**Six-axis collaborative arm for rental**

**Who and why**
- A rental firm lends robot arms to factories by the month for machine tending beside people.
- Units are moved often, knocked and run by strangers, so site staff must be able to repair them.

**Performance**
- Payload 5 kg, centred 100 mm in front of the tool face, in any pose
- Reach at least 750 mm from shoulder axis to wrist centre
- Every joint at least 140° each way
- 150°/s on the three main axes, 180°/s on the three wrist axes
- Repeatability ±0.1 mm
- Two-shift duty

**Limits**
- Arm no heavier than 28 kg, for two people to lift
- 48 V DC and CAN from the existing cabinet, 200 W average
- IP54, indoors; no cables outside the arm

**Safety and service**
- ISO 10218-1; stops on contact; holds its load when power fails
- Any joint can be freed with drive power off
- Any joint's drive can be replaced on site with hand tools

**Must fit**
- The firm's columns, through a steel top plate supplied with each arm and welded on: 174 mm across, 10 mm thick, 100 mm centre hole, eight M8 threads on a 154 mm circle, two 6 mm pins opposite each other on that circle
- Tools to ISO 9409-1-50-4-M6, with an M8 eight-pin socket giving 24 V, four digital lines and two analogue inputs

**Volume, cost and maker**
- 500 a year
- Factory cost at most €9,000
- The maker is a small machine builder. No single tool may cost over €20,000, and assembly is by hand at benches.

# The design

**What the load asks of each axis**

I start with the arm stretched out level. I want 750 mm of reach without working near the straight-arm singularity, so I set 408 mm from shoulder to elbow and 440 mm from elbow to wrist, 848 mm in all. At 750 mm the elbow is then still bent about 56°. The tool face lies 186 mm beyond the wrist centre, so the payload sits 848 + 186 + 100 = 1,134 mm from the shoulder.

The payload asks 5 × 9.81 × 1.134 = 56 N m there. The links add roughly 65, about 120 N m in all. By the same sum the elbow needs about 57 N m. At the wrist the payload asks 5 × 9.81 × 0.286 = 14 N m, and about 16 with the wrist's own weight. The forearm roll sees the same when the wrist is bent square.

Backlash decides the gearing. A planetary gearbox with 3 arcminutes of play would let the tool face move 1,034 × 0.00087 = 0.9 mm, against ±0.1 mm asked. I take strain wave reducers at 100 to 1, with an 18-bit encoder on each output: one count at full stretch is 2π × 1,034 / 262,144 = 0.025 mm.

The cost aim allows few drive sizes. I use two, three of each per arm. The small reducer, size 17, peaks at 54 N m, just under what the elbow needs, so the elbow shares the large drive. A third size between them would save weight, but would bring another set of made pieces and another motor and reducer to buy.

The large motor gives 1.8 N m, or 180 N m through the gear before losses; I rate the joint at 130 sustained and 200 peak. The size 25 reducer is rated 87 N m at 2,000 rpm, with 140 average and 204 peak. So 130 N m is allowed, but as the average while turning it leaves (87/130)³ = 30% of the rated life. The small drives are rated 20 and 34 N m, within their reducer's 24 and 54.

One crossed roller bearing carries each output. At the base, the shoulder's peak of 200 N m arrives as tilt; on a 64 mm roller pitch it is equivalent to 2 × 200 / 0.064 = 6.3 kN. On the forearm roll, a static 42 N m or so on a 42 mm pitch is equivalent to 2 kN. Both go to the bearing supplier for confirmation.

**Two drives in one knee**

Six separate joint modules joined by tubes would be easy to draw, but they need six housings. I put the drives in pairs in three L-shaped housings, with crossing axes. That saves three castings, three covers and three bolted seams.

If upper arm and forearm lay in one plane, links 94 and 76 mm wide folded to 140° would overlap for (38 + 47 × cos 40°) / sin 40° = 115 mm from the elbow, and one would have to be a deep fork. I set the upper arm beside the housings and crank the forearm. The elbow then folds to 158°.

The housings, links and base are A356, sand cast round cores and heat treated to T6. Die casting would give thinner walls, but dies for pieces this large break the tooling limit. Milling from solid wastes most of the block and cannot reach the hollows. The walls are 7 mm in the shoulder and upper arm, 5 in the elbow and forearm and 4.5 in the wrist. Where barrel and leg blend, the metal is thicker than the wall that feeds it, so the shoulder and elbow moulds get iron chills.

Strength is not critical in the upper arm's tube. Taken as an ellipse of 94 × 66 mm with a 7 mm wall, its slim end sees 200,000 / 29,000 = 7 MPa at peak torque, against some 60 MPa that sand-cast A356-T6 bears in fatigue.

The covers are moulded ABS, which takes knocks and suits simple moulds; their prices are still to be quoted against the tooling limit. Liquid thread locker cracks ABS, so their screws have a dry nylon patch.

**A drive that comes out whole**

Each drive is a cartridge: output flange, bearing, reducer, frameless motor, brake, encoders and board. It is tested on the bench, then slides into a bored seat, where a 3 mm pin clocks it and M3 screws hold it: sixteen on a large drive, eight on a small one. Its output bolts to the neighbouring link with ten M5 or ten M3 screws, reached under a round cover, the base plate or the tool flange.

The turned pieces follow their loads. The large bearing cap has only 4 mm of wall round its bearing, so it is 42CrMo4 steel, and the large gear housing is C45. The small ones are aluminium. Output flanges are anodised 7075. In the large drive, eight M6 screws clamp the flexspline on a 30 mm circle. At about 16 kN each and a friction of 0.15 they hold 8 × 16,000 × 0.15 × 0.015 = 290 N m, above the reducer's peak.

Motor heat has a short way out: ribs in the housings are bored together with the drive's seat and lie against the motor housing, with heat-conducting paste between.

**Wires through the middle**

Outside cables are ruled out, and slip rings would add cost and wear where the joints turn less than a full turn each way. Four wires, 48 V and a CAN pair, run from board to board through a slow tube in each joint, 10 mm clear in the large drives and 6 in the small. The tube turns with the output and shields the wires from the rotor. In the two links the bundle is sleeved, clipped at both ends and centred by foam, with plugs under the covers. The base has one lever-locked connector on its side.

**Holding and letting go**

A pin brake is thin and cheap, but it jams under load, just when somebody needs freeing. I use a spring-applied disc on the motor shaft. In the large one, six springs of 19 N press on two faces at a friction of 0.35 and a mean radius of 25 mm: 114 × 2 × 0.35 × 0.025 = 2 N m, or 200 N m at the joint. The small ones hold 40.

Each coil lies between two switches, tested singly, and a watchdog drops both if the processor hangs. To free a joint, the user connects a 24 V battery at the base, supports the link, peels a plug from the housing's cover and holds a button. The second button there opens the brake in the leg.

Contact is inferred from motor current. Torque sensors would feel lighter touches, but six of them do not suit the cost aim.

**Sealing, building and repairing**

Lip seals keep grease in at the outputs. Acetal rings close all six seams, and rubber bands cover five. The two shoulder seams also have V-rings, and covers close on foam. The drives are built first, then pushed into the housings. The arm goes up from the base: shoulder, upper arm, elbow, forearm, wrist, tool flange. Wires are plugged as each link goes on, and the covers of housings and links are closed last. To change a drive, take off the covers, unplug it, prop or sling the arm beyond it, unbolt the link on its output, undo the drive's own M3 screws and draw it out of the housing's mouth; then store new encoder offsets.

**Check against the brief**

The model that follows still lacks the shoulder's 140° limit, its fixed stop and the second channel, for contact and speed, named below. All three guard people and hold up its release.

- Payload: met on static torque at the wrist, 16 of 20 N m. Not shown at the shoulder: about 120 of 130 N m rests on a rough figure for the links, to be worked out from the pieces' masses before release. The shoulder's margin is thin.
- Reach: met, 848 mm.
- Travel: met, 158° at the elbow, 140° at the shoulder and 175° elsewhere. The upper arm is estimated to meet the base's rim near 165°. Turned over the base's connector, it meets the lever there sooner, about (52 + 16) / 189 = 0.36 rad short of straight down, or near 160°. So the shoulder's own drive board ends its travel at the 140° asked, whatever limits a cell sets, 20° short of the lever. The model doesn't have this limit yet: its shoulder still turns 175° each way, past the lever. There are no hard stops, so only software prevents it. The shoulder needs a fixed stop between those 140° and 160°. It must catch the whole arm at full speed, with 5 × 2.9² / 2 = 21 J in the payload alone, and spare the elbow's reducer; its place, buffer and strength have to be worked out.
- Speed: to be tested away from people. Beside them it is not met: the 0.25 m/s below leaves the main axes 13°/s at full stretch, against 150 asked. The buyer has still to be asked whether that cycle will do, or a scanner may allow more while nobody is near. The motors turn at 2,500 and 3,000 rpm. With 9 A taken as rms, the large winding's line voltage peaks near 43 V, leaving little of the 48 V for full torque, so the torque left at speed has to be worked out from the winding's resistance and inductance.
- Repeatability: to be tested.
- Two-shift duty: to be tested. Constant lifting and lowering at full stretch shortens the large reducers' life, as worked out above. Their hours over a tending cycle must be known before release; if too few, a larger reducer is needed.
- Mass: met, 24 kg of the 28 allowed, without the column's plate.
- Supply: 48 V and CAN met; the 200 W average is to be tested. Lifting at full stretch and speed takes 120 × 2.6 = 310 W at the joint for a moment.
- IP54: to be tested. The tool-end seam has no band; if its ring lets water in, it needs a seal.
- No outside cables: met.
- ISO 10218-1, contact stop and holding on power loss: the first two are not met until the second channel below is added; all three are to be tested. Brake torque exceeds the static load at every joint, but no separate safe-torque-off line enters the arm, so the stop relies on the cabinet cutting the 48 V. At full stretch, with shoulder, elbow and wrist turning together, the payload can reach 2.6 × (1.134 + 0.726) + 3.1 × 0.286 = 5.7 m/s. The base joint adds 2.6 × 1.134 = 2.9 m/s square to that, which makes √(5.7² + 2.9²) = 6.4 m/s, so beside people the controller holds arm and payload to 0.25 m/s, and only contact-force tests may raise that. It costs cycle time: at full stretch the main axes then turn at 0.25 / 1.134 = 0.22 rad/s, or 13°/s. A second channel, independent of controller and drive boards, must watch both contact and this speed and be able to cut the 48 V; whether the existing cabinet can take it has to be worked out.
- Freeing a joint: provided at all six, to be tested; it needs the battery. A charged one of 24 V and 1.2 Ah, fused and with a fitting plug, goes out with every arm and hangs at its column, so that nobody trapped has to wait for it. A large brake takes 16 W, or 0.7 A, so the battery can hold one open for about an hour. The firm charges it before each hire, and site staff check it every month.
- Drive replacement: provided for with hexagon keys, a small spanner and a puller; to be tested, as sealant and heat paste hold each drive in its bore. If one sticks, its flange needs threads for jacking screws. For the first joint's drive, the arm must also come off its column, since those screws lie behind the base plate. Clamp discs and output flanges are reamed together and must stay paired.
- Column, tool face and tool socket: met. The plate has the brief's 174, 10 and 100 mm, with eight M8 threads and two 6 mm pins on 154 mm; the face has four M6 on 50 mm; the socket's eight pins carry all the lines asked. The socket gives 24 V at 0.8 A.
- Cost: not costed; quotes must be set against €9,000 an arm and €20,000 a tool. Two drive sizes, three shared housings, sand castings and current sensing serve it.
- Volume and assembly: building by hand at benches is provided for; the hours for 500 arms, or 3,000 drives, a year are still to be worked out.

design.py (build123d, millimetres) builds the pieces and their assembly, and ends with product, the parts list, where each made piece names the folder of its shop programs. Its other words: bodies: what moves as one, the first standing still; joins: how the copies of a body hold; joints: a tree, each at 0 in the pose drawn; stops: copies that meet at the end of a range; couples: gears, screws, belts and cables; springs: their two ends; order: each copy with the way it comes from, and how far; show: about six seconds of the product at work; stands: false if it is held, hung or bolted down; mounted: what a wall, door or bench holds; yearly: how many are made in a year; spec: the ratings, loads, sizes and flows of such a product; drives: what moves each axis; tools: tool points with their payload; harnesses: wires and cables with their ends, holds and runs, cut to length; tolerances: datums, sizes and fits that matter, by piece. Part 1 of 3:

FILE: design.py
"""Six-axis collaborative arm for 5 kg: three knee housings with two drives each, a cast upper arm and a cranked forearm."""
import math
from functools import cache
from types import SimpleNamespace as Sizes

from build123d import *


# ---------------------------------------------------------------- axes
SHOULDER_HEIGHT, UPPER_ARM, FOREARM, TOOL_FACE = 230, 408, 440, 186
POSE = (-10, 52, -154, 0, 12, 0)
TRAVEL = (175, 175, 158, 175, 175, 175)  # each way, where the links clear each other; J3 ends a braking distance before the forearm meets the upper arm
RATIO = 100

# ---------------------------------------------------------------- fits and screws
SLIP, GLUE, EASY, LEAD_IN, GAP = 0.04, 0.06, 0.2, 0.4, 0.5  # on the diameter: pilots, bonded seats, seam rings; chamfers; running gaps
BAND_STRETCH, BUSH_SQUEEZE, SEAL_SQUEEZE = 1.2, 0.6, 0.3  # on the diameter: rubber made tight
RETAINER, JOURNAL, PILOT = 0.02, 0.01, 0.01  # on the diameter: bonded or sliding rings, k5 in inner rings and cams, the reducer's centring (H6/g5, fine turned)
EDGE_BREAK = 0.5  # on the rims of the castings' machined faces
CUP_PIN_PLAY = 0.1  # in the flexspline, which its pilot alone centres: its screws carry the torque, and the pins stop it if it slips
COUPLING_POSITION = 0.02  # the zone of a small coupling's dowel hole and pilot; the pilot is probed for the mill's zero
TAIL_JOURNAL = 0.006  # k5 on the cable tube
NIP = 0.02  # both rings of an output bearing are pinched by this much: the spigots are faced to each bearing's measured width
# Cap screws are of class 12.9. Screws are set in thread locker, and the faces and the keyway round the reducer's grease in sealant.
# The covers' screws have a dry nylon patch instead: liquid locker cracks ABS.
# Flange sealant also closes the face between each drive and its housing, and between each output flange and the next link.
# A drive goes into its housing's bore and ribs with heat-conducting paste.
PITCH = {2: 0.4, 2.5: 0.45, 3: 0.5, 4: 0.7, 5: 0.8, 6: 1, 8: 1.25}
CLEAR = {2: 2.4, 2.5: 2.9, 3: 3.4, 4: 4.5, 5: 5.5, 6: 6.6, 8: 9}
CAP_HEAD = {2: (3.8, 1.5), 2.5: (4.5, 2), 3: (5.5, 2.5), 4: (7, 3), 5: (8.5, 4), 6: (10, 5), 8: (13, 6)}  # ISO 4762: head, key
SUNK_HEAD = 2.24  # ISO 10642: head over thread

# ---------------------------------------------------------------- drives; z runs into the housing from its mouth
LARGE = Sizes(
    name="Large", body=85, seat=36, flange=97, flange_t=3, seam=10, nose=88, ledge=4, mount=(91, 16), face=-29,  # circles of screws and pins: diameter, count
    roller=(50, 80, 13), roller_pitch=64, ring_shoulders=(57, 72), lip_seal=(70, 78, 5), coupling=(59, 10), screw=5, screw_length=14, web=8, coupling_pin=(5, 10),
    teeth=63.5, cup=32, boss=(20, 40, 5), cup_screws=(30, 8), cup_screw=(6, 20), cup_pins=(34, 2), cup_pin=(4, 16),
    spline=(82, 10), spline_screws=(75, 12), spline_screw=(4, 20), under_heads=2,
    plate=9, ball=(25, 37, 7), ball_split=28.8, wave=(31, 36.6, 0.6), shaft_seal=(28, 35, 4), shaft_bore=16, clip=(22.9, 1.2, 3),
    stator=80, stack=20, coil=5.5, air=59, rim=2.2, rotor_bore=47, tube=(10, 13), tube_flange=32, tube_seal=(13, 19, 3), tail=(12, 18, 4), tail_split=14,
    brake=Sizes(size=66, bore=41, sunk=5, coil=(46, 57.5), lining=(43, 58), springs=6, wire=0.5), hub=34, hub_flats=30, hub_screws=(29, 3), motor_ring=(39, 51), output_ring=(16, 28),
    post_r=36.2, lead_r=35.5, lead_hole=6, lead_notch=7, board_r=40, bundle=4.5, loom=Sizes(d=4.8, reach=8, wide=8, spacer=6, screw=14))
SMALL = Sizes(
    name="Small", body=64, seat=20, flange=76, flange_t=2, seam=8, nose=62, ledge=3, mount=(70, 8), face=-23,
    roller=(30, 55, 10), roller_pitch=42, ring_shoulders=(36, 48), lip_seal=(45, 52, 4), coupling=(37, 10), screw=3, screw_length=10, web=6, coupling_pin=(3, 8),
    teeth=43.2, cup=28, boss=(11.5, 27.5, 3.5), cup_screws=(19, 6), cup_screw=(5, 16), cup_pins=(21.5, 2), cup_pin=(3, 12),  # 10 kN a screw: friction holds 85 N m
    spline=(60, 6.5), spline_screws=(54, 12), spline_screw=(3, 16), under_heads=5,
    plate=8, ball=(17, 26, 5), ball_split=20.2, wave=(21.4, 25.6, 0.4), shaft_seal=(20, 26, 3), shaft_bore=11, clip=(15.2, 1, 2.2),
    stator=60, stack=10, coil=4.5, air=43, rim=1.8, rotor_bore=33, tube=(6, 9), tube_flange=25, tube_seal=(9, 13, 3), tail=(8, 12, 3.5), tail_split=9.5,
    brake=Sizes(size=48, bore=30, sunk=3.5, coil=(33.5, 41), lining=(32, 41), springs=3, wire=0.4), hub=25, hub_flats=22, hub_screws=(20.5, 3), motor_ring=(31, 43), output_ring=(10, 22),
    post_r=27.2, lead_r=26, lead_hole=5, lead_notch=5, board_r=31, bundle=3.6, loom=Sizes(d=3.6, reach=6.5, wide=6, spacer=3, screw=10))
WAVE_ROOM, WAVE_HIGH, KEY = 1.4, 2.2, Sizes(wide=2, long=6, sunk=1.2)  # the wave washer is higher than its room; the cam's parallel key
BRAKE = Sizes(ear=2.3, stroke=0.2, armature=2, disc=1.5, plate=1.5, yoke=1.8, spacer=2.5, spring=(2.4, 5), screw_angles=(90, 210, 330), lead_angle=110)
BOARD_T, BOARD_POST, READER, READING_GAP, SHIM, TUBE_BOSS, TUBE_STOP = 1.6, 14, (4, 6, 3), 0.5, 0.5, 6, 1
for d in (LARGE, SMALL):  # the stack, from the output inward
    d.roller_z = -d.flange_t - 1.5 - d.roller[2]
    d.nose_z = d.roller_z - d.ledge - d.lip_seal[2]
    d.spline_z = d.cup - d.spline[1]
    d.cam_z = d.spline_z - 2
    d.shaft_z = d.cam_z - 6
    d.key_z = d.cam_z + 5
    d.front_ball_z = d.cup + d.shaft_seal[2] + 1
    d.stack_z = d.cup + d.plate + 1 + d.coil
    d.rear_z = d.stack_z + d.stack + d.coil + 1
    d.back_z = d.rear_z + d.ball[2] + 1
    d.rear_ball_z = d.rear_z - WAVE_ROOM
    d.hub_z = d.back_z + GAP
    d.tail_z = d.hub_z + 5
    d.hub_end = d.hub_z + 6
    d.pole_z = d.back_z + BRAKE.ear
    d.disc_z = d.pole_z + BRAKE.stroke + BRAKE.armature
    d.board_z = d.back_z + BOARD_POST
    d.track_z = d.board_z - READER[2] - READING_GAP  # the face of both encoder rings
    d.stub = d.ball[0] - 1  # both ends of the motor shaft
    d.hub_screw_z = d.tail_z - 2.3
    d.pin_out = d.coupling_pin[1] / 2 - 0.5  # how far the coupling's dowel stands out of the output flange
    d.tail_ball_z = d.hub_z - d.tail[2]
    d.can = d.body - 0.2  # the motor housing's outside
    d.cradle = d.stack_z + d.stack  # the housing's ribs lie against it this far
    d.head_slot = CAP_HEAD[d.spline_screw[0]][0] + 0.5
COVER_ANGLES, POST_ANGLES, LEAD_ANGLE = (60, 180, 300), (35, 130, 280), 260  # cover and board stand on posts of their own
BUTTONS = Sizes(x=13.5, apart=10, hole=25)  # the two brake release buttons, and the finger hole over them in the cover
# sockets on the boards: x, y and the angle toward which the mouth looks
LARGE.sockets = dict(power=(-26.5, 14, 332), can=(-27, -13, 26), bus=(-0.5, 29.3, 347), feed=(-3, 14, 352), motor=(-2.5, -14.2, 260), brake=(-15.5, 20.5, 0), thermistor=(26, -17, 60))
SMALL.sockets = dict(power=(-21, 11, 334), can=(-21, -11.5, 20), bus=(-4, 13.5, 0), motor=(-2.5, -15, 260), brake=(2, 25, 0), thermistor=(19, -15, 65))
LARGE.bus_peg, SMALL.bus_peg = (0.9, 29.2), (-2.3, 13.5)
LARGE.phases, SMALL.phases = "WVU", "UVW"  # on the motor's socket, from pin 1
TOOL_SOCKETS = dict(power=(-25, -6, 14), can=(-10, 23, 293), io=(-1, -19, 30))
SET_SCREW_ANGLES, SET_SCREW_SEAT, MOUNT_PIN, PIN_SUNK = (0, 120), (3.2, 0.6), (3, 8), 0.2

# ---------------------------------------------------------------- knee housings; the cross barrel lies along y, the leg along z
SHOULDER = Sizes(cross=LARGE, along=LARGE, barrel=66, leg=63, mouth=70, foot=152, seat=152, wall=7, back=81, crown=60, edge=11, blend=25, rim=(-100, 60, 172), post=63.6, post_r=49, lug_posts=(15, 50, 15),
                 square_rim=290, lip=(21.4, 90))
ELBOW = Sizes(cross=LARGE, along=SMALL, barrel=50, leg=45, mouth=58, foot=112, seat=136, wall=5, back=60, crown=45, edge=10, blend=15, rim=(-92, 48, 145), post=30, post_r=LARGE.post_r, lug_posts=(),
              square_rim=360, lip=())
WRIST = Sizes(cross=SMALL, along=SMALL, barrel=40.5, leg=39.5, mouth=46, foot=124, seat=124, wall=4.5, back=53, crown=37, edge=8, blend=5, rim=(-70, 40, 116), post=30, post_r=SMALL.post_r, lug_posts=(),
              square_rim=360, lip=())
# square_rim: degrees of the mouth's rim that lie clear of the blend; lip: y and radius of the arc that blunts the cover's pointed end to a land
CROSS_RIBS, LEG_RIBS, RIB_FILLET, LUG = (120, 180, 240), (45, 135, 225, 315), 2.5, Sizes(wide=11, long=13, seat=(8, 1.5))  # ribs round the motors, lugs under the shoulder cover
COVER_WALL = 2.2  # rim above: y, z and radius of the arc on which the cover parts
GASKET, LINING, FOAM_FREE = 2.2, 1, 1.6  # gaps under the knee covers and the link covers; the free foam is so many times as thick

# ---------------------------------------------------------------- links; rows: z, offset to -y, lean, thickness, width, crown
UPPER_ROWS = [(0, 113, 0, 60, 126, 10), (75, 118, 0, 70, 115, 17), (204, 115, 0, 72, 102, 19), (345, 107, 0, 66, 94, 17), (UPPER_ARM, 99, 0, 56, 96, 10)]
FOREARM_ROWS = [(146, 18, 50, 52, 70, 10), (178, 49, 40, 56, 78, 11), (228, 70, 17, 56, 76, 12), (295, 80, 5, 54, 70, 12), (375, 82, 0, 50, 67, 11), (FOREARM, 78, 0, 42, 76, 7)]
UPPER_WALL, FOREARM_WALL, SCOOP = 7, 5, 30  # the links' backs fall to the covers at this angle
SHOULDER_CAP, ELBOW_CAP, WRIST_CAP = Sizes(r=54, high=9, edge=6, hole=40), Sizes(r=43, high=7, edge=5, hole=34.5), Sizes(r=33, high=5, edge=3, hole=24)
SHOULDER_HUB = Sizes(knee=SHOULDER, z=0, r=65, end=142, cap=SHOULDER_CAP, turn=90, clip=-18)
ELBOW_HUB = Sizes(knee=ELBOW, z=UPPER_ARM, r=50, end=126, cap=ELBOW_CAP, turn=90, clip=162)
WRIST_HUB = Sizes(knee=WRIST, z=FOREARM, r=40, end=98, cap=WRIST_CAP, turn=60, clip=162)
GASKET_PROUD = GASKET * (FOAM_FREE - 1) / 2
CAP_FLOOR, CAP_FOOT, CAP_GASKET = 1.5, 6, 10.5  # a link cover under its screw heads, the feet on which it stands, its gasket's width
CUP_START, CUP_END, CUP_CLIP = 122, 180, 162  # the forearm's cup round J4
CLIP_BAND = 1  # a cable clip stands between two coupling screws at each end of a link
COLLAR = Sizes(thick=6, hole=4, squeeze=1, rows={2: UPPER_ROWS[2], 4: FOREARM_ROWS[3]})  # foam round the bus, halfway along links 2 and 4

# ---------------------------------------------------------------- base and tool flange
BASE = Sizes(r=86, skirt=21, bolts=(154, 8), pocket=14.5, floor=12, room=63, plate=71, plate_t=2, plate_screws=(133, 8), pad=(87, 40, 43), socket_z=21, earth=(-45, 11), pin=(6, 16), pin_slot=8)
FLAT_GASKET, DRAIN = Sizes(free=1, fitted=0.8), Sizes(d=4, angle=135, fall=3, long=25, spot=(6, 3.8))
VENT = Sizes(at=(78, -7), head=(9, 3.5), thread=5, long=6)  # a breather over the connector
BASE.seat = GAP + BASE.plate_t + FLAT_GASKET.fitted
BASE.top = SHOULDER_HEIGHT - SHOULDER.foot - LARGE.seam
BASE.web = SHOULDER_HEIGHT - SHOULDER.seat + LARGE.face - LARGE.web
SIZE_3A = Sizes(flange=(28, 40, 3), screws=30, window=22, corner=3, insert=21, tail=8)  # bulkhead housing of a size 3A heavy-duty connector
COLUMN_PLATE = Sizes(r=87, thick=10, hole=100, pin_depth=6)  # the top flange of the cell's column
TOOL = Sizes(r=39.5, spigot=70, room=69, joint=143, step=150, rim=155, floor=173, spacer=3, board_r=33, board_screws=(57, 3), socket_z=160, flat=38.5)
TOOL_SEAL = Sizes(bore=66.5, cord=1.5, root=66.7, groove=2, z=153)  # O-ring behind the screws, squeezed by 23 %
ISO_9409 = Sizes(register=63, recess=31.5, depth=6, screws=(50, 4), pin=6)  # ISO 9409-1-50-4-M6
SEAM_RING = 3  # the stiff ring's width beside the band
V_RING = Sizes(backing=1.5, section=6, body=5, room=112, stretch=2)  # V-ring 95 A under the seam rings of J1 and J2

UP = (Align.CENTER, Align.CENTER, Align.MIN)
FLIP = Rot(180, 0, 0)


# ================================================================ sketches and features
def polar(r, angle, z=0):
    return (r * math.cos(math.radians(angle)), r * math.sin(math.radians(angle)), z)


def outline(points, edge=LEAD_IN):
    """Half section from (r, z) or (r, z, radius); square outside corners get a lead-in chamfer."""
    flat = [Vector(p[0], p[1]) for p in points]
    sense = sum(a.cross(b).Z for a, b in zip(flat, flat[1:] + flat[:1]))
    corners = []
    for given, a, p, b in zip(points, flat[-1:] + flat[:-1], flat, flat[1:] + flat[:1]):
        u, v = p - a, b - p
        size = min(edge, 0.4 * u.length, 0.4 * v.length)
        broken = size and len(given) == 2 and p.X > 0 and abs(u.dot(v)) < 1e-6 and u.cross(v).Z * sense > 0
        corners += [p - u.normalized() * size, p + v.normalized() * size] if broken else [p]
    with BuildSketch(Plane.XZ) as sketch:
        with BuildLine():
            Polyline(corners, close=True)
        make_face()
        for r, z, radius in (p for p in points if len(p) == 3):
            fillet(sketch.vertices().sort_by_distance((r, z, 0))[0], radius)
    return sketch.sketch


def stepped(start, outside, inside=None, edge=LEAD_IN):
    """Half section of a turned piece that begins at z = start; each step is (diameter, z where it ends)."""
    def side(steps):
        begins = [start] + [z for _, z in steps]
        return [(dia / 2, z) for (dia, end), begin in zip(steps, begins) for z in (begin, end)]
    return outline(side(outside) + side(inside or [(0, outside[-1][1])])[::-1], edge)


def turned(sketch, at=Location()):
    with BuildPart() as part:
        revolve(sketch, Axis.Z)
    return at * part.part


def ring(bore, outside, width, z=0, edge=LEAD_IN):
    return turned(stepped(z, [(outside, z + width)], [(bore, z + width)], edge))


def rim_chamfer(r, at, arc=360):
    """What comes off the rim of a round face to break its edge; at's z points out of the face, and its x to the middle of the arc."""
    with BuildPart() as waste:
        revolve(outline([(r - EDGE_BREAK - 1, 1), (r + 1, 1), (r + 1, -EDGE_BREAK - 1)], 0), Axis.Z, arc)
    return at * Rot(0, 0, -arc / 2) * waste.part


def across(z=0):
    """Frame of a cross axis: its z points to -y, its x to -z."""
    return Pos(0, 0, z) * Rot(90, 0, 0) * Rot(0, 0, -90)


def circle_of(circle, z, start=0, down=False):
    """Places on a screw circle (diameter, count); each one's z points out of the metal."""
    return [Rot(0, 0, start + 360 * k / circle[1]) * Pos(circle[0] / 2, 0, z) * (FLIP if down else Pos()) for k in range(circle[1])]


def radial(r, z, angles):
    return [Rot(0, 0, a) * Pos(r, 0, z) * Rot(0, 90, 0) for a in angles]


def plain(at, d, depth, bore=None, sink=0, ream=False):
    return Sizes(at=at, d=d, depth=depth, tap=0, bore=bore, sink=sink, ream=ream)


def tapped(at, m, length, through=False, pitch=None, bore=None):
    pitch = pitch or PITCH[m]
    return Sizes(at=at, d=m - pitch, depth=length + (0 if through else 2 * pitch), tap=m, pitch=pitch, length=length, bore=bore, sink=0, ream=False)


def dowel_hole(at, pin, seated):
    """A blind reamed hole, 1 deeper than its pin goes in."""
    return plain(at, pin[0], seated + 1, ream=True)


def drill(*sets):
    """Cuts sets of holes into the piece that is being built."""
    for h in sets:
        wall = [(h.tap / 2, 0.3), (h.tap / 2, -h.length)] if h.tap else [(h.d / 2, 0.3), (h.d / 2, -h.depth)]
        if h.tap and h.depth > h.length:
            wall += [(h.d / 2, -h.length), (h.d / 2, -h.depth)]
        if h.bore:
            wall[:1] = [(h.bore[0] / 2, 0.3), (h.bore[0] / 2, -h.bore[1]), (wall[0][0], -h.bore[1])]
        if h.sink:
            wall[:1] = [(h.sink / 2 + 0.3, 0.3), (h.d / 2, (h.d - h.sink) / 2)]
        tool = turned(outline([(0, 0.3), *wall, (0, wall[-1][1])], 0))
        add([at * tool for at in h.at], mode=Mode.SUBTRACT)


def notches(r, width, angles, z):
    """Round-ended slots that run outward from radius r."""
    with BuildSketch(Plane.XY.offset(z)) as sketch:
        for a in angles:
            with Locations(polar(r + 10, a)):
                SlotCenterToCenter(20, width, rotation=a)
    return sketch.sketch


def evenly(count, start=0):
    return [start + 360 * k / count for k in range(count)]


# ================================================================ drive: made pieces
def cartridge_screws(d, z):
    """Four screws keep cap and gear housing together until the drive is mounted."""
    return circle_of((d.mount[0], 4), z, 45)


def bearing_cap_holes(d):
    return [plain(circle_of(d.mount, GAP + 3 - d.seam, 180 / d.mount[1], True), CLEAR[3], d.seam - GAP - 3 - d.flange_t),
            tapped(cartridge_screws(d, -d.flange_t), 2, d.seam - GAP - d.flange_t, True)]


def make_bearing_cap(d):
    """Holds the crossed roller bearing's outer ring on its ledge."""
    with BuildPart() as cap:
        revolve(stepped(d.nose_z, [(d.nose, GAP - d.seam), (d.flange, -d.flange_t)],
                        [(d.lip_seal[1], d.roller_z - d.ledge), (d.ring_shoulders[1], d.roller_z), (d.roller[1], -d.flange_t)]), Axis.Z)
        extrude(notches(d.mount[0] / 2, 6, evenly(d.mount[1], 180 / d.mount[1]), d.nose_z), GAP + 3 - d.seam - d.nose_z, mode=Mode.SUBTRACT)
        drill(*bearing_cap_holes(d))
    return cap.part


def gear_housing_holes(d):
    return [plain(circle_of(d.mount, -d.flange_t, 180 / d.mount[1], True), CLEAR[3], d.flange_t),
            tapped(circle_of(d.spline_screws, d.spline_z, 180 / d.spline_screws[1]), d.spline_screw[0], d.spline_screw[1] + 1 - d.under_heads - d.spline[1]),
            plain(circle_of((d.mount[0], 1), -d.flange_t, 0, True), MOUNT_PIN[0], d.flange_t + 1.5, ream=True),
            plain(cartridge_screws(d, -0.1), CLEAR[2], d.flange_t, sink=2 * SUNK_HEAD)]


def make_gear_housing(d):
    """Pilots in the knee housing and clamps the outer ring; one bore centres the circular spline and the front plate."""
    with BuildPart() as housing:
        revolve(stepped(d.roller_z + d.roller[2] - NIP, [(d.roller[1] - PILOT, -d.flange_t), (d.flange, 0), (d.body - SLIP, d.cup + 2)],
                        [(d.ring_shoulders[1], 0), (round(d.teeth + 2), d.spline_z), (d.spline[0], d.cup + 2)]), Axis.Z)
        drill(*gear_housing_holes(d))
    return housing.part


def coupling_pin_place(d):
    return circle_of((d.coupling[0], 1), d.face, 180 / d.coupling[1])[0]


def cup_pin_places(d, z):
    """The two pin holes are reamed through clamp disc and output flange together, which then stay a marked pair."""
    return circle_of(d.cup_pins, z, 180 / d.cup_screws[1])


def output_flange_holes(d):
    """All blind, so that none leads round the output seal."""
    end = d.roller_z + d.roller[2] - 1.5
    return [tapped(circle_of(d.coupling, d.face, 0, True), d.screw, d.screw_length - d.web + 1.6 * PITCH[d.screw]),
            tapped(circle_of((d.tube_flange - 6, 4), d.face, 22.5, True), 2, 4.8),
            dowel_hole([coupling_pin_place(d) * FLIP], d.coupling_pin, d.coupling_pin[1] - d.pin_out),
            tapped(circle_of(d.cup_screws, end), d.cup_screw[0], d.cup_screw[1] - d.boss[2] + end + 1.6 * PITCH[d.cup_screw[0]]),
            dowel_hole(cup_pin_places(d, end), d.cup_pin, d.cup_pin[1] - d.boss[2] + end)]


def make_output_flange(d):
    end = d.roller_z + d.roller[2] - 1.5
    with BuildPart() as flange:
        revolve(stepped(d.face, [(d.lip_seal[0] - SLIP, d.roller_z - GAP), (d.ring_shoulders[0], d.roller_z), (d.roller[0], end)], [(d.tube[1], end)]), Axis.Z)
        drill(*output_flange_holes(d))
    return flange.part


def clamp_disc_holes(d):
    return [plain(circle_of(d.cup_screws, 0), CLEAR[d.cup_screw[0]], d.flange_t + 3), plain(cup_pin_places(d, 0), d.cup_pin[0], d.flange_t + 4, ream=True)]


def make_clamp_disc(d):
    """Centres the flexspline and clamps the inner ring against the output flange."""
    z = d.roller_z + d.roller[2]
    with BuildPart() as disc:
        revolve(stepped(z - 1.5, [(d.roller[0] - PILOT, z - NIP), (d.ring_shoulders[0], 0), (d.boss[0] - PILOT, 2)], [(d.tube[1] + GAP, 2)], 0.3), Axis.Z)
        drill(*clamp_disc_holes(d))
    return disc.part


def front_plate_holes(d):
    return [plain(circle_of(d.spline_screws, d.cup + d.under_heads, 180 / d.spline_screws[1]), CLEAR[d.spline_screw[0]], d.under_heads),
            tapped(radial(d.stator / 2, d.cup + 1 + d.plate / 2, evenly(4)), 2, 5)]


def spline_head_slots(d):
    return notches(d.spline_screws[0] / 2, d.head_slot, evenly(d.spline_screws[1], 180 / d.spline_screws[1]), d.cup + d.under_heads)


def make_front_plate(d):
    end, pilot = d.front_ball_z + d.ball[2], d.spline[0] - PILOT
    rim = [(pilot, d.cup + 2), (d.stator - SLIP, d.cup + d.plate)] if d is LARGE else [(pilot, d.cup + d.plate)]
    with BuildPart() as plate:
        revolve(stepped(d.cup, [*rim, (d.ball[1] + 7, end)],
                        [(d.shaft_seal[1], d.front_ball_z - 1), (d.shaft_seal[1] - 2, d.front_ball_z), (d.ball[1] + RETAINER, end)]), Axis.Z)
        extrude(spline_head_slots(d), d.plate, mode=Mode.SUBTRACT)
        drill(*front_plate_holes(d))
    return plate.part


def on_rim(d, angles, z):
    return [Rot(0, 0, a) * Pos(d.post_r, 0, z) for a in angles]


def motor_housing_holes(d):
    wall = d.back_z - d.rear_z
    return [plain(radial(d.can / 2 - 0.1, d.cup + 1 + d.plate / 2, evenly(4)), CLEAR[2], (d.body - d.stator) / 2, sink=2 * SUNK_HEAD),
            tapped(on_rim(d, POST_ANGLES + COVER_ANGLES, d.back_z), 3, wall, True),
            tapped(on_rim(d, BRAKE.screw_angles, d.back_z), 2.5, wall, True),
            plain([Pos(polar(d.lead_r, a, d.back_z)) for a in (0, LEAD_ANGLE)], d.lead_hole, wall)]


def brake_recess(d):
    """Inner and outer diameter and depth of the groove in which the brake lies, round the rear bearing's boss."""
    return d.brake.bore - EASY / 2, d.brake.size + GAP, d.brake.sunk + 0.2


def make_motor_housing(d):
    """Stator seat and rear plate in one; the rear bearing slides in it against a wave washer."""
    with BuildPart() as housing:
        revolve(stepped(d.cup + 2, [(d.can, d.back_z)],
                        [(d.stator, d.stack_z + d.stack), (d.stator - 2, d.rear_z), (d.ball[1] + RETAINER, d.back_z - 1), (d.ball[1] - 3, d.back_z)]), Axis.Z)
        add(ring(*brake_recess(d), d.back_z - brake_recess(d)[2], 0), mode=Mode.SUBTRACT)
        if d is LARGE:
            extrude(spline_head_slots(d), d.spline_screw[0] + GAP, mode=Mode.SUBTRACT)
        drill(*motor_housing_holes(d))
    return housing.part


def set_screw_seats(d, angles=SET_SCREW_ANGLES):
    """Sunk flats for the set screws of the brake hub."""
    return plain(radial(d.stub / 2, d.hub_screw_z, angles), *SET_SCREW_SEAT)


def key_place(d):
    return radial(d.stub / 2 - KEY.sunk, d.key_z, [0])[0]


def shaft_blank(d):
    collar, shoulder = d.stack_z + d.stack + 1, d.ball[0] + 2.5
    return turned(stepped(d.shaft_z, [(d.stub + JOURNAL, d.front_ball_z + GAP), (d.ball[0] + JOURNAL, d.front_ball_z + d.ball[2]), (shoulder, d.stack_z - 1), (d.rotor_bore - GLUE, collar),
                                      (d.rotor_bore + 3, collar + 2), (shoulder, d.rear_ball_z), (d.ball[0] + JOURNAL, d.hub_z), (d.stub - RETAINER, d.tail_z)],
                          [(d.tube_seal[1], d.shaft_z + d.tube_seal[2]), (d.shaft_bore, d.tail_ball_z - GAP), (d.tail[1] + PILOT, d.tail_z)]))


def make_motor_shaft(d):
    """The cam is pressed on over a key and held against the front bearing by a circlip; the bore takes the tube's seal and bearing."""
    with BuildPart() as shaft:
        add(shaft_blank(d))
        add(ring(d.clip[0], d.stub + 1, d.clip[1] + 0.1, d.cam_z - d.clip[1] - 0.1, 0), mode=Mode.SUBTRACT)
        add(key_place(d) * make_key(), mode=Mode.SUBTRACT)
        drill(set_screw_seats(d))
    return shaft.part


def brake_hub_holes(d):
    return [tapped(radial(d.hub / 2, d.hub_screw_z, SET_SCREW_ANGLES), 3, (d.hub - d.stub) / 2 + 0.3, True),
            tapped(circle_of(d.hub_screws, d.hub_end, 60), 2, d.hub_end - d.hub_z, True)]


def hexagon_z(d):
    return d.disc_z - BRAKE.stroke - GAP


def hub_blank(d):
    return ring(d.stub, d.hub, d.hub_end - d.hub_z, d.hub_z, 0.2)


def make_brake_hub(d):
    """Slides onto the motor shaft, where two set screws stand in sunk seats. Its hexagon drives the brake disc; the motor's encoder ring is screwed to its end."""
    with BuildPart() as hub:
        add(hub_blank(d))
        with BuildSketch(Plane.XY.offset(d.hub_end)):
            Circle(d.hub)
            RegularPolygon(d.hub_flats / 2, 6, major_radius=False, mode=Mode.SUBTRACT)
        extrude(amount=hexagon_z(d) - d.hub_end, mode=Mode.SUBTRACT)
        drill(*brake_hub_holes(d))
    return hub.part


def tube_flange_holes(d):
    return [plain(circle_of((d.tube_flange - 6, 4), d.face - 2, 22.5, True), CLEAR[2], 2, sink=2 * SUNK_HEAD)]


def make_tube_flange(d):
    """The cable tube is bonded in against the shoulder at its mouth."""
    with BuildPart() as flange:
        revolve(stepped(d.face - TUBE_BOSS, [(d.tube[1] + 2.5, d.face - 2), (d.tube_flange, d.face)], [(d.tube[0], d.face - TUBE_BOSS + TUBE_STOP), (d.tube[1], d.face)], 0.3), Axis.Z)
        drill(*tube_flange_holes(d))
    return flange.part


def tube_flank(d):
    """The cable tube's ground outside as (r, z); ramps lead it through its seal and into its bearing."""
    r, seat, start, end = (d.tube[1] - GLUE) / 2, (d.tail[0] + TAIL_JOURNAL) / 2, d.face - TUBE_BOSS + TUBE_STOP, d.track_z - GAP
    return [(r - 0.3, start), (r, start + 0.8), (r, d.tail_ball_z - 0.6), (r - 0.15, d.tail_ball_z), (seat, d.tail_ball_z), (seat, end - 0.8), (seat - 0.3, end)]


def make_cable_tube(d):
    """Turns with the output, in whose bore it pilots, and shields the wires from the rotor."""
    flank = tube_flank(d)
    return turned(outline([(d.tube[0] / 2, flank[0][1]), *flank, (d.tube[0] / 2, flank[-1][1])], 0))


def make_cable_bush(d):
    """Grips the four wires: one in the cable tube's mouth, one in the drive board."""
    with BuildPart() as bush:
        revolve(stepped(-4, [(d.tube[0] + BUSH_SQUEEZE, 0), (d.tube[0] + 2, 1.5)], [(d.bundle, 1.5)]), Axis.Z)
    return bush.part


def board_cuts(d):
    """Round cuts of the drive board as (x, y, radius): notches for the bus, the motor's and the brake's leads and the cover's posts, and the wire hole."""
    return [(d.board_r + 2, 0, 11), (*polar(d.board_r - 2, LEAD_ANGLE)[:2], d.lead_notch), (*polar(d.board_r - 1.5, BRAKE.lead_angle)[:2], 4),
            *((*polar(d.post_r + 1.5, a)[:2], 5) for a in COVER_ANGLES), (0, 0, d.tube[0] / 2)]


def board_blank(d):
    with BuildPart() as board:
        with BuildSketch():
            Circle(d.board_r)
            for x, y, r in board_cuts(d):
                with Locations((x, y)):
                    Circle(r, mode=Mode.SUBTRACT)
            with Locations(*[polar(d.post_r, a) for a in POST_ANGLES]):
                Circle(1.6, mode=Mode.SUBTRACT)
        extrude(amount=BOARD_T)
    return board.part


def make_drive_board(d):
    with BuildPart() as board:
        add(board_blank(d))
        drill(plain([Pos(*d.bus_peg, BOARD_T)], 3, BOARD_T))
    return board.part


# ================================================================ drive: bought pieces
def make_roller_ring(d, inner):
    bore, outside, width = d.roller
    r, mid, half = d.roller_pitch / 2 + (0 if inner else 0.1), d.roller_z + width / 2, width / 4
    seat = (bore if inner else outside) / 2
    return turned(outline([(seat, d.roller_z), (r, d.roller_z), (r, mid - half), (r + half, mid), (r, mid + half), (r, d.roller_z + width), (seat, d.roller_z + width)]))


def make_ball_ring(sizes, between, inner):
    bore, outside, width = sizes
    r, seat, half = (between + (0 if inner else 0.1)) / 2, (bore if inner else outside) / 2, width / 5
    return turned(outline([(seat, 0), (r, 0), (r, width / 2 - half), (r + half, width / 2), (r, width / 2 + half), (r, width), (seat, width)], 0.3 if width > 4 else 0.15))


def make_wave_washer(d):
    bore, outside, sheet = d.wave
    middle, rise = (WAVE_ROOM - sheet) / 2, (WAVE_HIGH - sheet) / 2
    rims = [Edge.make_spline([polar(size / 2, a, middle + rise * math.cos(math.radians(3 * a))) for a in evenly(36)], periodic=True) for size in (bore, outside)]
    with BuildPart() as washer:
        extrude(Face.make_surface_from_curves(*rims), amount=sheet, dir=(0, 0, 1))
    return washer.part


def make_key():
    with BuildPart() as key:
        with BuildSketch():
            SlotOverall(KEY.long, KEY.wide)
        extrude(amount=KEY.wide)
    return key.part


def make_circlip(d):
    groove, thick, back = d.clip
    eyes = [polar(groove / 2 + 1.8, side * math.degrees(5.6 / groove))[:2] for side in (-1, 1)]
    with BuildPart() as clip:
        with BuildSketch(Plane.XY.offset(d.cam_z - thick)):
            with Locations((-back / 4, 0)):
                Circle(groove / 2 + 0.75 * back)
            with Locations(*eyes):
                Circle(2)
                Circle(0.85, mode=Mode.SUBTRACT)
            Circle(groove / 2, mode=Mode.SUBTRACT)
            Rectangle(groove, 2, align=(Align.MIN, Align.CENTER), mode=Mode.SUBTRACT)
        extrude(amount=thick)
    return clip.part


def make_lip_seal(bore, outside, width):
    a, b = (bore - SEAL_SQUEEZE) / 2, (outside + SEAL_SQUEEZE) / 2
    return turned(outline([(a + 0.5, 0), (b, 0), (b, width), (b - 1, width), (b - 1, 1), (a + 1.3, 1), (a + 0.8, width - 0.4), (a, width - 0.4), (a, width - 1.2)], 0.3))


# Cup sets of sizes 25 and 17 with their standard screw circles; the cam's hub, the boss and the large set's rim are ground to order.
def make_circular_spline(d):
    with BuildPart() as spline:
        add(ring(d.teeth + 0.1, d.spline[0] - PILOT, d.spline[1], d.spline_z))
        drill(plain(circle_of(d.spline_screws, d.cup, 180 / d.spline_screws[1]), CLEAR[d.spline_screw[0]], d.spline[1]))
    return spline.part


def make_flexspline(d):
    r, bore, boss = d.teeth / 2 - 0.05, d.boss[0] / 2, d.boss[1] / 2
    with BuildPart() as cup:
        revolve(outline([(bore, 0), (boss, 0), (boss, 0.5), (r - 0.3, 0.5, 2), (r - 0.3, d.spline_z - 1), (r, d.spline_z), (r, d.cup - GAP), (r - 0.7, d.cup - GAP),
                         (r - 0.7, 0.9, 1.6), (boss, 0.9), (boss, d.boss[2]), (bore, d.boss[2])], 0.3), Axis.Z)
        drill(plain(circle_of(d.cup_screws, d.boss[2]), CLEAR[d.cup_screw[0]], d.boss[2]), plain(cup_pin_places(d, d.boss[2]), d.cup_pin[0] + CUP_PIN_PLAY, d.boss[2]))
    return cup.part


def make_wave_generator(d):  # the cam with its thin ball bearing; it is oval by a few tenths
    """The shaft seal runs on its hardened and ground hub."""
    race, ball, end = d.teeth - 1.6, d.spline[1] / 2, d.cup - GAP
    with BuildPart() as cam:
        revolve(stepped(d.cam_z, [(d.stub + 8, d.spline_z), (race, end), (d.shaft_seal[0], d.front_ball_z)], [(d.stub, d.front_ball_z)], 0.3), Axis.Z)
        add([ring(race - 3 - 2 * ball, race - 3, 1.5, z, 0) for z in (d.spline_z, end - 1.5)], mode=Mode.SUBTRACT)
        Box(d.stub / 2 + KEY.wide - KEY.sunk + 0.1, KEY.wide, d.front_ball_z, align=(Align.MIN, Align.CENTER, Align.MIN), mode=Mode.SUBTRACT)
    return cam.part


def stator_slots(d):
    depth = (d.stator - d.air) / 2 - d.rim - 3.5
    with BuildSketch(Plane.XY.offset(d.stack_z)) as slots, PolarLocations(d.air / 2 + 2.4 + depth / 2, 18, 10):
        Rectangle(depth, d.air / 12)
    return slots.sketch


def make_stator(d):
    with BuildPart() as stack:
        add(ring(d.air, d.stator - GLUE, d.stack, d.stack_z, 0.3))
        extrude(stator_slots(d), d.stack, mode=Mode.SUBTRACT)
        with Locations((0, 0, d.stack_z)), PolarLocations(d.air / 2, 18, 10):
            Box(6, 1.2, d.stack, align=UP, mode=Mode.SUBTRACT)
    return stack.part


def make_windings(d):
    with BuildPart() as coils:
        add([ring(d.air + 2.6, d.stator - 2 * d.rim, d.coil, z, 1) for z in (d.stack_z - d.coil, d.stack_z + d.stack)])
        extrude(stator_slots(d), d.stack)
        with Locations((0, 0, d.stack_z - d.coil), (0, 0, d.rear_z - 1)), PolarLocations(d.lead_r, 18, 10):
            Box(12, 1, 1.5 * d.coil, mode=Mode.SUBTRACT)
    return coils.part


def make_rotor(d):
    with BuildPart() as rotor:
        add(ring(d.rotor_bore, d.air - 1.2, d.stack + 2, d.stack_z - 1, 0.3))
        with Locations((0, 0, d.stack_z - 1)), PolarLocations(d.air / 2, 16):
            Box(5, 0.6, d.stack + 2, align=UP, mode=Mode.SUBTRACT)
    return rotor.part


def motor_ring_holes(d):
    floor = BRAKE.plate
    return plain(circle_of(d.hub_screws, d.hub_end + floor, 60), CLEAR[2], d.hub_end + floor - d.tail_z, sink=2 * SUNK_HEAD)


def make_motor_encoder_ring(d):
    """Its steel flange pilots in the brake hub; the collar inside the tracks screens the output's ring."""
    (bore, outside), floor = d.motor_ring, d.hub_end + BRAKE.plate
    with BuildPart() as flange:
        revolve(stepped(d.tail_z + 0.2, [(d.stub - RETAINER, d.hub_end), (bore, floor), (outside, d.track_z)],
                        [(d.tail[1] + 1, floor), (bore - 3, d.track_z - 0.3), (bore, d.track_z)], 0.2), Axis.Z)
        drill(motor_ring_holes(d))
    return flange.part


def make_encoder_shim(d):
    """Sets the output ring's reading gap within 0.1: it is chosen by the depth measured from the board's posts to the tail bearing."""
    return ring(d.tail[0] + GLUE, d.tail_split, SHIM, d.hub_z, 0)


def make_output_encoder_ring(d):
    """Its steel hub is pressed onto the cable tube until it meets the shim; a puller's claws go under its rim."""
    return turned(stepped(d.hub_z + SHIM, [(d.tail_split, d.track_z - 1.5), (d.output_ring[1], d.track_z)], [(d.tail[0] - JOURNAL, d.track_z - 0.3), (d.output_ring[0], d.track_z)], 0.2))


def reader_spots(d):
    """Radius and angle of the motor's and the output's read head, each over the middle of its ring's tracks."""
    return [(sum(d.motor_ring) / 4, 0), (sum(d.output_ring) / 4, 180)]


def make_encoder_reader():
    with BuildPart() as head:
        Box(*READER, align=(Align.CENTER, Align.CENTER, Align.MAX))
    return head.part


def on_outer_pole(d, count, z, start=0):
    return circle_of(((d.brake.coil[1] + d.brake.size) / 2, count), z, start)


def brake_spring_places(d):
    return on_outer_pole(d, d.brake.springs, d.pole_z + BRAKE.stroke - BRAKE.spring[1], 30)


def make_brake_magnet(d):
    """Pot magnet with three ears and a lug for its leads; three spacers carry the pressure plate and take the armature's torque."""
    b, plate_z = d.brake, d.disc_z + BRAKE.disc
    with BuildPart() as magnet:
        add(ring(b.bore, b.size, b.sunk + BRAKE.ear, d.back_z - b.sunk, 0.2))
        with BuildSketch(Plane.XY.offset(d.back_z)), Locations(*on_rim(d, (*BRAKE.screw_angles, BRAKE.lead_angle), 0)):
            Circle(2.7)
            Rectangle(3.8, 5.4, align=(Align.MAX, Align.CENTER))
        extrude(amount=BRAKE.ear)
        add([at * turned(stepped(0, [(BRAKE.spacer, plate_z - d.pole_z)], edge=0)) for at in on_outer_pole(d, 3, d.pole_z)])
        add(ring(b.lining[0], b.size, BRAKE.plate, plate_z, 0))
        add(make_brake_coil(d), mode=Mode.SUBTRACT)
        add([at * turned(stepped(0, [(BRAKE.spring[0] + 0.1, BRAKE.spring[1])], edge=0)) for at in brake_spring_places(d)], mode=Mode.SUBTRACT)
        drill(plain(on_rim(d, BRAKE.screw_angles, d.pole_z), CLEAR[2.5], BRAKE.ear))
    return magnet.part


def make_brake_coil(d):
    start = d.back_z - d.brake.sunk + BRAKE.yoke
    return ring(*d.brake.coil, d.pole_z - start, start, 0)


def make_brake_armature(d):
    """The springs press it on the disc. The coil draws it off, whatever torque the disc is holding."""
    with BuildPart() as armature:
        add(ring(d.brake.bore, d.brake.size, BRAKE.armature, d.disc_z - BRAKE.armature, 0))
        drill(plain(on_outer_pole(d, 3, d.disc_z), BRAKE.spacer + 0.1, BRAKE.armature))
    return armature.part


def make_brake_disc(d):
    with BuildPart() as disc:
        with BuildSketch(Plane.XY.offset(d.disc_z)):
            Circle(d.brake.lining[1] / 2)
            RegularPolygon((d.hub_flats + GLUE) / 2, 6, major_radius=False, mode=Mode.SUBTRACT)
        extrude(amount=BRAKE.disc)
    return disc.part


def make_brake_spring(wire):  # a coil spring
    outside, length = BRAKE.spring
    return ring(outside - 2 * wire, outside, length, edge=0)


def make_post(length):
    with BuildPart() as post:
        with BuildSketch():
            RegularPolygon(2.5, 6, major_radius=False)
        extrude(amount=length)
        add(turned(stepped(-6, [(3, 0)], edge=0)))
        drill(tapped([Pos(0, 0, length)], 3, 7, True))
    return post.part


# ================================================================ screws
def socket_screw(points, key, top, depth):
    with BuildPart() as screw:
        revolve(outline(points, 0.2), Axis.Z)
        with BuildSketch(Plane.XY.offset(top)):
            RegularPolygon(key / 2, 6, major_radius=False)
        extrude(amount=-depth, mode=Mode.SUBTRACT)
    return screw.part


def make_cap_screw(m, length):
    head, key = CAP_HEAD[m]
    return socket_screw([(0, -length), (m / 2, -length), (m / 2, 0), (head / 2, 0), (head / 2, m), (0, m)], key, m, 0.55 * m)


def make_sunk_screw(m, length):
    return socket_screw([(0, -length), (m / 2, -length), (m / 2, m * (1 - SUNK_HEAD) / 2), (m * SUNK_HEAD / 2, 0), (0, 0)], 0.65 * m, 0, 0.45 * m)


def make_set_screw(m, length):
    return socket_screw([(0, -length), (m / 2, -length), (m / 2, 0), (0, 0)], m / 2, 0, m / 2)


def make_hex_screw(length):
    with BuildPart() as screw:
        with BuildSketch():
            RegularPolygon(2.75, 6, major_radius=False)
        extrude(amount=2)
        add(turned(stepped(-length, [(3, 0)], edge=0)))
    return screw.part


def make_coupling_screw(d):
    return make_cap_screw(d.screw, d.screw_length) if d is LARGE else make_hex_screw(d.screw_length)


def make_dowel(d, length):
    return turned(stepped(0, [(d, length)], edge=d / 10))


# ================================================================ knee housings and their covers
def cross_drive(h):
    """Frame of the drive in the cross barrel; its board's notch looks along the leg."""
    return Plane((0, -h.mouth, 0), (0, 0, 1), (0, 1, 0)).location


def leg_drive(h):
    return Plane((0, 0, h.seat), (0, 1, 0), (0, 0, -1)).location


def barrel(h, wall=0, front=None):
    """The cross barrel with its domed back, or what lies a wall inside it."""
    front = h.mouth + 30 if front is None else front
    with BuildSketch(Plane.XZ) as half:
        with BuildLine():
            Polyline((h.crown - wall, wall - h.back), (0, wall - h.back), (0, front), (h.barrel - wall, front), (h.barrel - wall, -4))
            TangentArc((h.barrel - wall, -4), (h.crown - wall, wall - h.back), tangent=(0, -1))
        make_face()
        fillet(half.vertices().sort_by_distance((h.crown, -h.back, 0))[0], h.edge - wall)
    return turned(half.sketch, across())


def knee_skin(h, stock=0):
    with BuildPart() as knee:
        add(barrel(h))
        Cylinder(h.leg, h.foot + stock, align=UP, rotation=(0, 0, 90))
        fillet(knee.edges().filter_by(GeomType.BSPLINE), h.blend)
        split(bisect_by=Plane.XZ.offset(h.mouth + stock), keep=Keep.BOTTOM)
    return knee.part


def before_rim(h, more=0):
    """All that lies on the housing's side of the cover's seam, which falls 2 degrees each way for draft."""
    y, z, r = h.rim
    return turned(outline([(0, -120), (r + more - 4, -120), (r + more, 0), (r + more - 4, 120), (0, 120)]), Pos(0, y, z) * Rot(0, 90, 0) * Rot(0, 0, -90))


def behind_rim(h, more=0):
    with BuildPart() as space:
        with Locations((0, 60, h.barrel - 100)):
            Box(220, 160, 200)
        add(before_rim(h, more), mode=Mode.SUBTRACT)
    return space.part


def motor_ribs(h, d, angles, outside):
    """Ribs that are bored with the drive's seat and take the stator's heat to the wall."""
    wide = h.wall + 1.5
    root = math.sqrt((outside - h.wall) ** 2 - (wide / 2 + RIB_FILLET - 0.5) ** 2)
    with BuildSketch() as rib:
        with Locations((root, 0)):
            Rectangle(root - d.body / 2 + 1.5, wide, align=(Align.MAX, Align.CENTER))
            Rectangle(2, wide + 2 * RIB_FILLET + 2, align=(Align.MIN, Align.CENTER))
        fillet(rib.vertices().group_by(Axis.X)[1].sort_by_distance((root, 0))[:2], RIB_FILLET)
    with BuildPart() as ribs:
        with BuildSketch(Plane.XY.offset(d.seat - 4)):
            add([Rot(0, 0, a) * rib.sketch for a in angles])
        extrude(amount=d.cradle - d.seat + 4)
    return ribs.part


def lug_seats(h):
    """Where the cover's posts stand on the casting."""
    return [at * Pos(0, 0, -post) for at, post in zip(cover_posts(h), h.lug_posts)]


def lug_holes(h):
    return [tapped([at * Pos(0, 0, LUG.seat[1])], 3, LUG.long, True, bore=LUG.seat) for at in lug_seats(h)]


def cover_lug():
    with BuildPart() as lug:
        extrude(notches(0, LUG.wide, [0], LUG.seat[1]), -LUG.long)
    return lug.part


def knee_room(h):
    """The cored hollow; it narrows to a thick collar at each mouth."""
    inner, collar = h.leg - h.wall, min(h.foot - 10, h.seat - h.along.seat)
    neck, throat = h.cross.body / 2 - 2, h.along.body / 2 - 2
    flare = h.mouth - h.cross.seat - (h.barrel - h.wall - neck) / 3
    with BuildPart() as room:
        add(barrel(h, h.wall, flare - 8))
        add(turned(outline([(0, flare - 8), (h.barrel - h.wall, flare - 8), (h.barrel - h.wall, flare, 3), (neck, h.mouth - h.cross.seat), (0, h.mouth - h.cross.seat)], 0), across()))
        add(turned(outline([(0, 0), (inner - 2, 0), (inner, h.barrel), (inner, collar - (inner - throat)), (throat, collar), (0, collar)]), Rot(0, 0, 90)))
        add(cross_drive(h) * motor_ribs(h, h.cross, CROSS_RIBS, h.barrel), mode=Mode.SUBTRACT)
        add(leg_drive(h) * motor_ribs(h, h.along, LEG_RIBS, h.leg), mode=Mode.SUBTRACT)
        for at in lug_seats(h):
            add(at * cover_lug(), mode=Mode.SUBTRACT)
    return room.part


def knee_holes(h):
    return [tapped([at * p for p in circle_of(d.mount, 0, 180 / d.mount[1], True)], 3, d.seam - 1.5) for d, at in ((h.cross, cross_drive(h)), (h.along, leg_drive(h)))]


def mount_pin_hole(d, at):
    return dowel_hole([at * p for p in circle_of((d.mount[0], 1), 0, 0, True)], MOUNT_PIN, MOUNT_PIN[1] - d.flange_t)


def drive_seat(d):
    """Bore for a drive, from the mouth inward."""
    return [(d.body / 2 + 0.5, 0), (d.body / 2, 0.5), (d.body / 2, d.cradle + 1)]


def knee_rims(h):
    """Radius, frame and arc of the rims at the barrel's mouth and the leg's foot."""
    return [(h.barrel, across() * Pos(0, 0, h.mouth), h.square_rim), (h.leg, Pos(0, 0, h.foot) * Rot(0, 0, -90), 360)]

def make_knee_housing(h):
    with BuildPart() as housing:
        add(knee_skin(h))
        if h.seat > h.foot:  # a spigot carries J4 into the forearm's cup
            add(turned(stepped(h.foot - 1, [(h.along.flange, h.seat)])))
        add(behind_rim(h), mode=Mode.SUBTRACT)
        add(knee_room(h), mode=Mode.SUBTRACT)
        for d, at in ((h.cross, cross_drive(h)), (h.along, leg_drive(h))):
            add(turned(outline([(0, 0), *drive_seat(d), (0, drive_seat(d)[-1][1])], 0), at * Rot(0, 0, 180)), mode=Mode.SUBTRACT)
            drill(mount_pin_hole(d, at))
        drill(*knee_holes(h), *lug_holes(h))
        add([rim_chamfer(*rim) for rim in knee_rims(h)], mode=Mode.SUBTRACT)
    return housing.part


def cover_posts(h):
    """Tops of the three posts that carry a knee cover. They stand on the drive's rear plate and pass the board without touching it; the shoulder's stand on lugs."""
    return [cross_drive(h) * Rot(0, 0, a) * Pos(h.post_r, 0, h.cross.back_z + h.post) for a in COVER_ANGLES]


def drafted_slot(width, floor, top=12):
    """Runs outward from a cover's screw; width: at the top."""
    with BuildPart() as slot:
        extrude(notches(0, width, [0], 0), top - floor, taper=1.5)
    return Pos(0, 0, top) * FLIP * slot.part


def screw_boss():
    return drafted_slot(10.2, 0)


def screw_well(start=0, floor=2):
    """The head lies in a pocket that is open to the cover's rim."""
    return drafted_slot(6.8, floor) + turned(stepped(start, [(CLEAR[3], floor)], edge=0))


def release_place(h):
    """On the cover's crown, over the brake release buttons."""
    return cross_drive(h) * Pos(BUTTONS.x, 0, h.mouth + h.back)


def knee_cover_holes(h):
    return [at * screw_well() for at in cover_posts(h)] + [turned(stepped(-COVER_WALL, [(BUTTONS.hole, 1)], edge=0), release_place(h))]


def make_release_plug():  # a blind grommet, peeled out by hand
    with BuildPart() as plug:
        revolve(stepped(-COVER_WALL - 1.2, [(BUTTONS.hole + 1.6, -COVER_WALL), (BUTTONS.hole + BUSH_SQUEEZE, 0), (BUTTONS.hole + 4, 1)], [(BUTTONS.hole - 4, -0.5), (0, 1)]), Axis.Z)
    return plug.part


def knee_cover_room(h):
    return barrel(h, COVER_WALL) - [at * screw_boss() for at in cover_posts(h)]


def knee_cover_side(h):
    """All that lies behind the cover's rim."""
    with BuildPart() as space:
        add(behind_rim(h, GASKET))
        if h.lip:
            y, r = h.lip
            with Locations((0, y + r, 0)):
                Cylinder(r, 400, rotation=(0, 0, 90), mode=Mode.INTERSECT)
    return space.part


def make_knee_cover(h):
    with BuildPart() as cover:
        add(barrel(h))
        add(knee_cover_room(h), mode=Mode.SUBTRACT)
        add(knee_cover_side(h), mode=Mode.INTERSECT)
        add(knee_cover_holes(h), mode=Mode.SUBTRACT)
    return cover.part


def make_knee_gasket(h):
    """As moulded: it is squeezed by more than the cast rim strays."""
    with BuildPart() as gasket:
        add(barrel(h, 0.2))
        add(turned(outline([(h.crown - 5, 0), (h.barrel - 3, 0), (h.barrel + 3, -h.back), (h.crown - 5, -h.back)], 0), across()), mode=Mode.INTERSECT)  # no feather edges
        add(barrel(h, 4.5), mode=Mode.SUBTRACT)
        add(behind_rim(h, -GASKET_PROUD), mode=Mode.INTERSECT)
        add(before_rim(h, GASKET + GASKET_PROUD), mode=Mode.INTERSECT)
    return gasket.part


def make_seam_ring(d, outside, width=SEAM_RING):
    """The stiff ring of a seam, shut in between the two links; a wide one has a step that carries the band, and at the shoulder it backs a V-ring."""
    wide = width > SEAM_RING
    bore = [(d.flange + EASY, V_RING.backing), (V_RING.room, width)] if wide and d is LARGE else [(d.flange + EASY, width)]
    with BuildPart() as seam:
        revolve(stepped(0, [(outside, SEAM_RING)] + [(outside - 3, width)] * wide, bore, 0.3), Axis.Z)
    return seam.part


def make_seam_seal(d):
    """It grips the drive's flange, and its greased lip runs on the machined face of the next link."""
    a, b, back, heel, tip = d.flange / 2, d.flange / 2 + V_RING.section, V_RING.backing, V_RING.backing + V_RING.body, d.seam + SEAL_SQUEEZE
    bore = a - V_RING.stretch / 2
    return turned(outline([(bore, back), (b - 1, back), (b - 1, heel - 0.8), (a + 1.3, heel - 0.4), (b, tip - 0.8), (b - 0.6, tip), (a, heel), (bore, heel - 1)], 0.3))


def make_seam_band(outside, width):  # its bore is that of the slack band
    return ring(outside - 3 - BAND_STRETCH, outside, width - SEAM_RING, SEAM_RING, 0)


# ================================================================ upper arm and forearm
def section(z, offset, lean, thick, wide, crown, wall=0):
    """A link's outline: a crowned back between two creases, and full flanks that close round the inner side."""
    t, w = thick / 2 - wall, wide / 2 - wall
    crease = crown - t - wall / 3
    side = [(0.9 * w, crease), (w, crease + 0.42 * (t - crease)), (0.83 * w, t - 0.19 * (t - crease))]
    flanks = Edge.make_spline([Vector(*p) for p in (*side, (0, t), *((-x, y) for x, y in side[::-1]))], parameters=[0, 1, 2, 3.7, 5.4, 6.4, 7.4])
    return Pos(0, -offset, z) * Rot(lean, 0, 0) * Wire([flanks, Edge.make_three_point_arc((-0.9 * w, crease), (0, -t), (0.9 * w, crease))])


def limb(rows, wall=0):
    return Solid.make_loft([section(*row, wall) for row in rows])


def coupling_seat(d):
    """Wall of the recess that takes a drive's nose and pilots on its output flange, in the drive's frame."""
    pilot = d.lip_seal[0] / 2
    return [(d.nose / 2 + 1.5, -d.seam), (d.nose / 2 + 1, -d.seam - 0.5), (d.nose / 2 + 1, d.face + 2), (pilot + 0.5, d.face + 2), (pilot, d.face + 1.5), (pilot, d.face),
            (d.tube_flange / 2 + 1.5, d.face), (d.tube_flange / 2 + 1.5, d.face - d.web)]


def coupling_holes(d, at):
    return plain([at * p for p in circle_of(d.coupling, d.face)], CLEAR[d.screw], d.web)


def coupling_pin_hole(d, at):
    return dowel_hole([at * coupling_pin_place(d)], d.coupling_pin, d.pin_out)


def clip_hole(d, at, angle):
    return tapped([at * p for p in circle_of((d.coupling[0], 1), d.face, angle)], 3, d.web, True)


def make_cable_clip(d):
    """A P-clip, drawn closed round the sleeved bus, which runs along x."""
    c, r = d.loom, d.loom.d / 2 + CLIP_BAND
    with BuildPart() as clip:
        with BuildSketch():
            Circle(c.wide / 2)
            Rectangle(c.wide, c.reach, align=(Align.CENTER, Align.MAX))
        extrude(amount=2 * CLIP_BAND)
        with Locations((0, -c.reach, r)):
            Cylinder(r, c.wide, rotation=(0, 90, 0))
            Cylinder(c.d / 2, c.wide, rotation=(0, 90, 0), mode=Mode.SUBTRACT)
        Hole(CLEAR[3] / 2)
    return clip.part


def make_foam_collar(link, wall):
    """It is threaded in folded, on the bus; it springs open in the hollow, and keeps the bus off the cast wall."""
    with BuildPart() as collar:
        extrude(Face(section(0, 0, 0, *COLLAR.rows[link][3:], wall - COLLAR.squeeze)), COLLAR.thick, dir=(0, 0, 1))
        Hole(COLLAR.hole / 2)
    return collar.part


def cut_coupling(d, at, spot):
    """The recess, and the face behind the web on which the screw heads bear."""
    back = d.face - d.web
    add(turned(outline([(0, -d.seam), *coupling_seat(d), (spot, back), (spot, back - 3), (0, back - 3)], 0), at), mode=Mode.SUBTRACT)
    drill(coupling_holes(d, at), coupling_pin_hole(d, at))


def hub_drive(hub):
    return Pos(0, 0, hub.z) * cross_drive(hub.knee)


def cap_place(hub):
    return across(hub.z) * Pos(0, 0, hub.end) * Rot(0, 0, hub.turn)


CUP_CAP = Pos(0, 0, CUP_END) * Rot(0, 0, 90)


def cap_screws(cap, z=0):
    return circle_of((2 * cap.r - 10, 3), z)


def cap_holes(cap, at, through=True):
    return tapped([at * p for p in cap_screws(cap)], 3, 9.5 if through else 7, through)


def hub_skin(hub):
    face = hub.knee.mouth + hub.knee.cross.seam
    return turned(outline([(0, face), (hub.r, face), (hub.r, hub.end - 5, 8), (hub.r - 7, hub.end + 2), (0, hub.end + 2)], 0), across(hub.z))


def hub_rim(hub):
    return hub.r, across(hub.z) * Pos(0, 0, hub.knee.mouth + hub.knee.cross.seam) * FLIP


def scoop(hub, wall=0):
    r, z, rise = hub.cap.r + 2 + wall / 3, hub.end - wall, 50 * math.tan(math.radians(SCOOP))
    return turned(outline([(0, z), (r, z), (r + 50, z + rise), (0, z + rise)]), across(hub.z))


def link_room(rows, wall, hubs):
    """The cored hollow of a link, open to the covers."""
    with BuildPart() as room:
        add(limb(rows, wall))
        for hub in hubs:
            d = hub.knee.cross
            web, r = hub.knee.mouth - d.face + d.web + 1.5, hub.r - wall
            add(turned(outline([(0, 0), (d.nose / 2 + 8, 0), (d.nose / 2 + 6, web + 1, 5), (0, web + 1)]), across(hub.z)), mode=Mode.SUBTRACT)
            add(scoop(hub, 9), mode=Mode.SUBTRACT)
            add(turned(outline([(0, web), (r, web, 4), (r, hub.end - 8, 4), (hub.cap.hole - 1.5, hub.end - 8), (hub.cap.hole - 1.5, hub.end + 3), (0, hub.end + 3)], 0), across(hub.z)))
    return room.part


def cut_hub(hub):
    add(scoop(hub), mode=Mode.SUBTRACT)
    add(turned(stepped(hub.end - 10, [(2 * hub.cap.hole, hub.end)], edge=0), across(hub.z)), mode=Mode.SUBTRACT)
    cut_coupling(hub.knee.cross, hub_drive(hub), hub.cap.hole - 0.25)
    drill(cap_holes(hub.cap, cap_place(hub)), clip_hole(hub.knee.cross, hub_drive(hub), hub.clip))


@cache
def upper_arm_skin():
    return limb(UPPER_ROWS) + hub_skin(SHOULDER_HUB) + hub_skin(ELBOW_HUB)


@cache
def upper_arm_room():
    return link_room(UPPER_ROWS, UPPER_WALL, (SHOULDER_HUB, ELBOW_HUB))


def make_upper_arm():
    with BuildPart() as arm:
        add(upper_arm_skin())
        add(upper_arm_room(), mode=Mode.SUBTRACT)
        for hub in (SHOULDER_HUB, ELBOW_HUB):
            cut_hub(hub)
            add(rim_chamfer(*hub_rim(hub)), mode=Mode.SUBTRACT)
    return arm.part


def cup_relief(wall=0):
    """Room for the cover over J4's screws."""
    return turned(outline([(0, CUP_END - wall), (WRIST_CAP.r + 1.5 + wall, CUP_END - wall), (WRIST_CAP.r + 2.5 + wall, CUP_END + 45), (0, CUP_END + 47)]), Rot(0, 0, 90))


@cache
def forearm_skin():
    cup = turned(outline([(0, CUP_START), (ELBOW.leg, CUP_START), (ELBOW.leg, CUP_END, 6), (0, CUP_END + 2)], 0), Rot(0, 0, 90))
    return limb(FOREARM_ROWS) + cup + hub_skin(WRIST_HUB)


@cache
def forearm_room():
    web, r = ELBOW.seat - SMALL.face + SMALL.web + 1.6, ELBOW.leg - FOREARM_WALL
    with BuildPart() as room:
        add(link_room(FOREARM_ROWS, FOREARM_WALL, (WRIST_HUB,)))
        add(turned(outline([(0, 100), (ELBOW.leg, 100), (ELBOW.leg, web - 15), (r - 5, web + 0.5), (0, web + 0.5)], 0), Rot(0, 0, 90)), mode=Mode.SUBTRACT)
        add(cup_relief(FOREARM_WALL), mode=Mode.SUBTRACT)
        add(turned(stepped(web, [(2 * WRIST_CAP.hole, CUP_END + 1)], edge=0), Rot(0, 0, 90)))
        add(cup_relief())
    return room.part
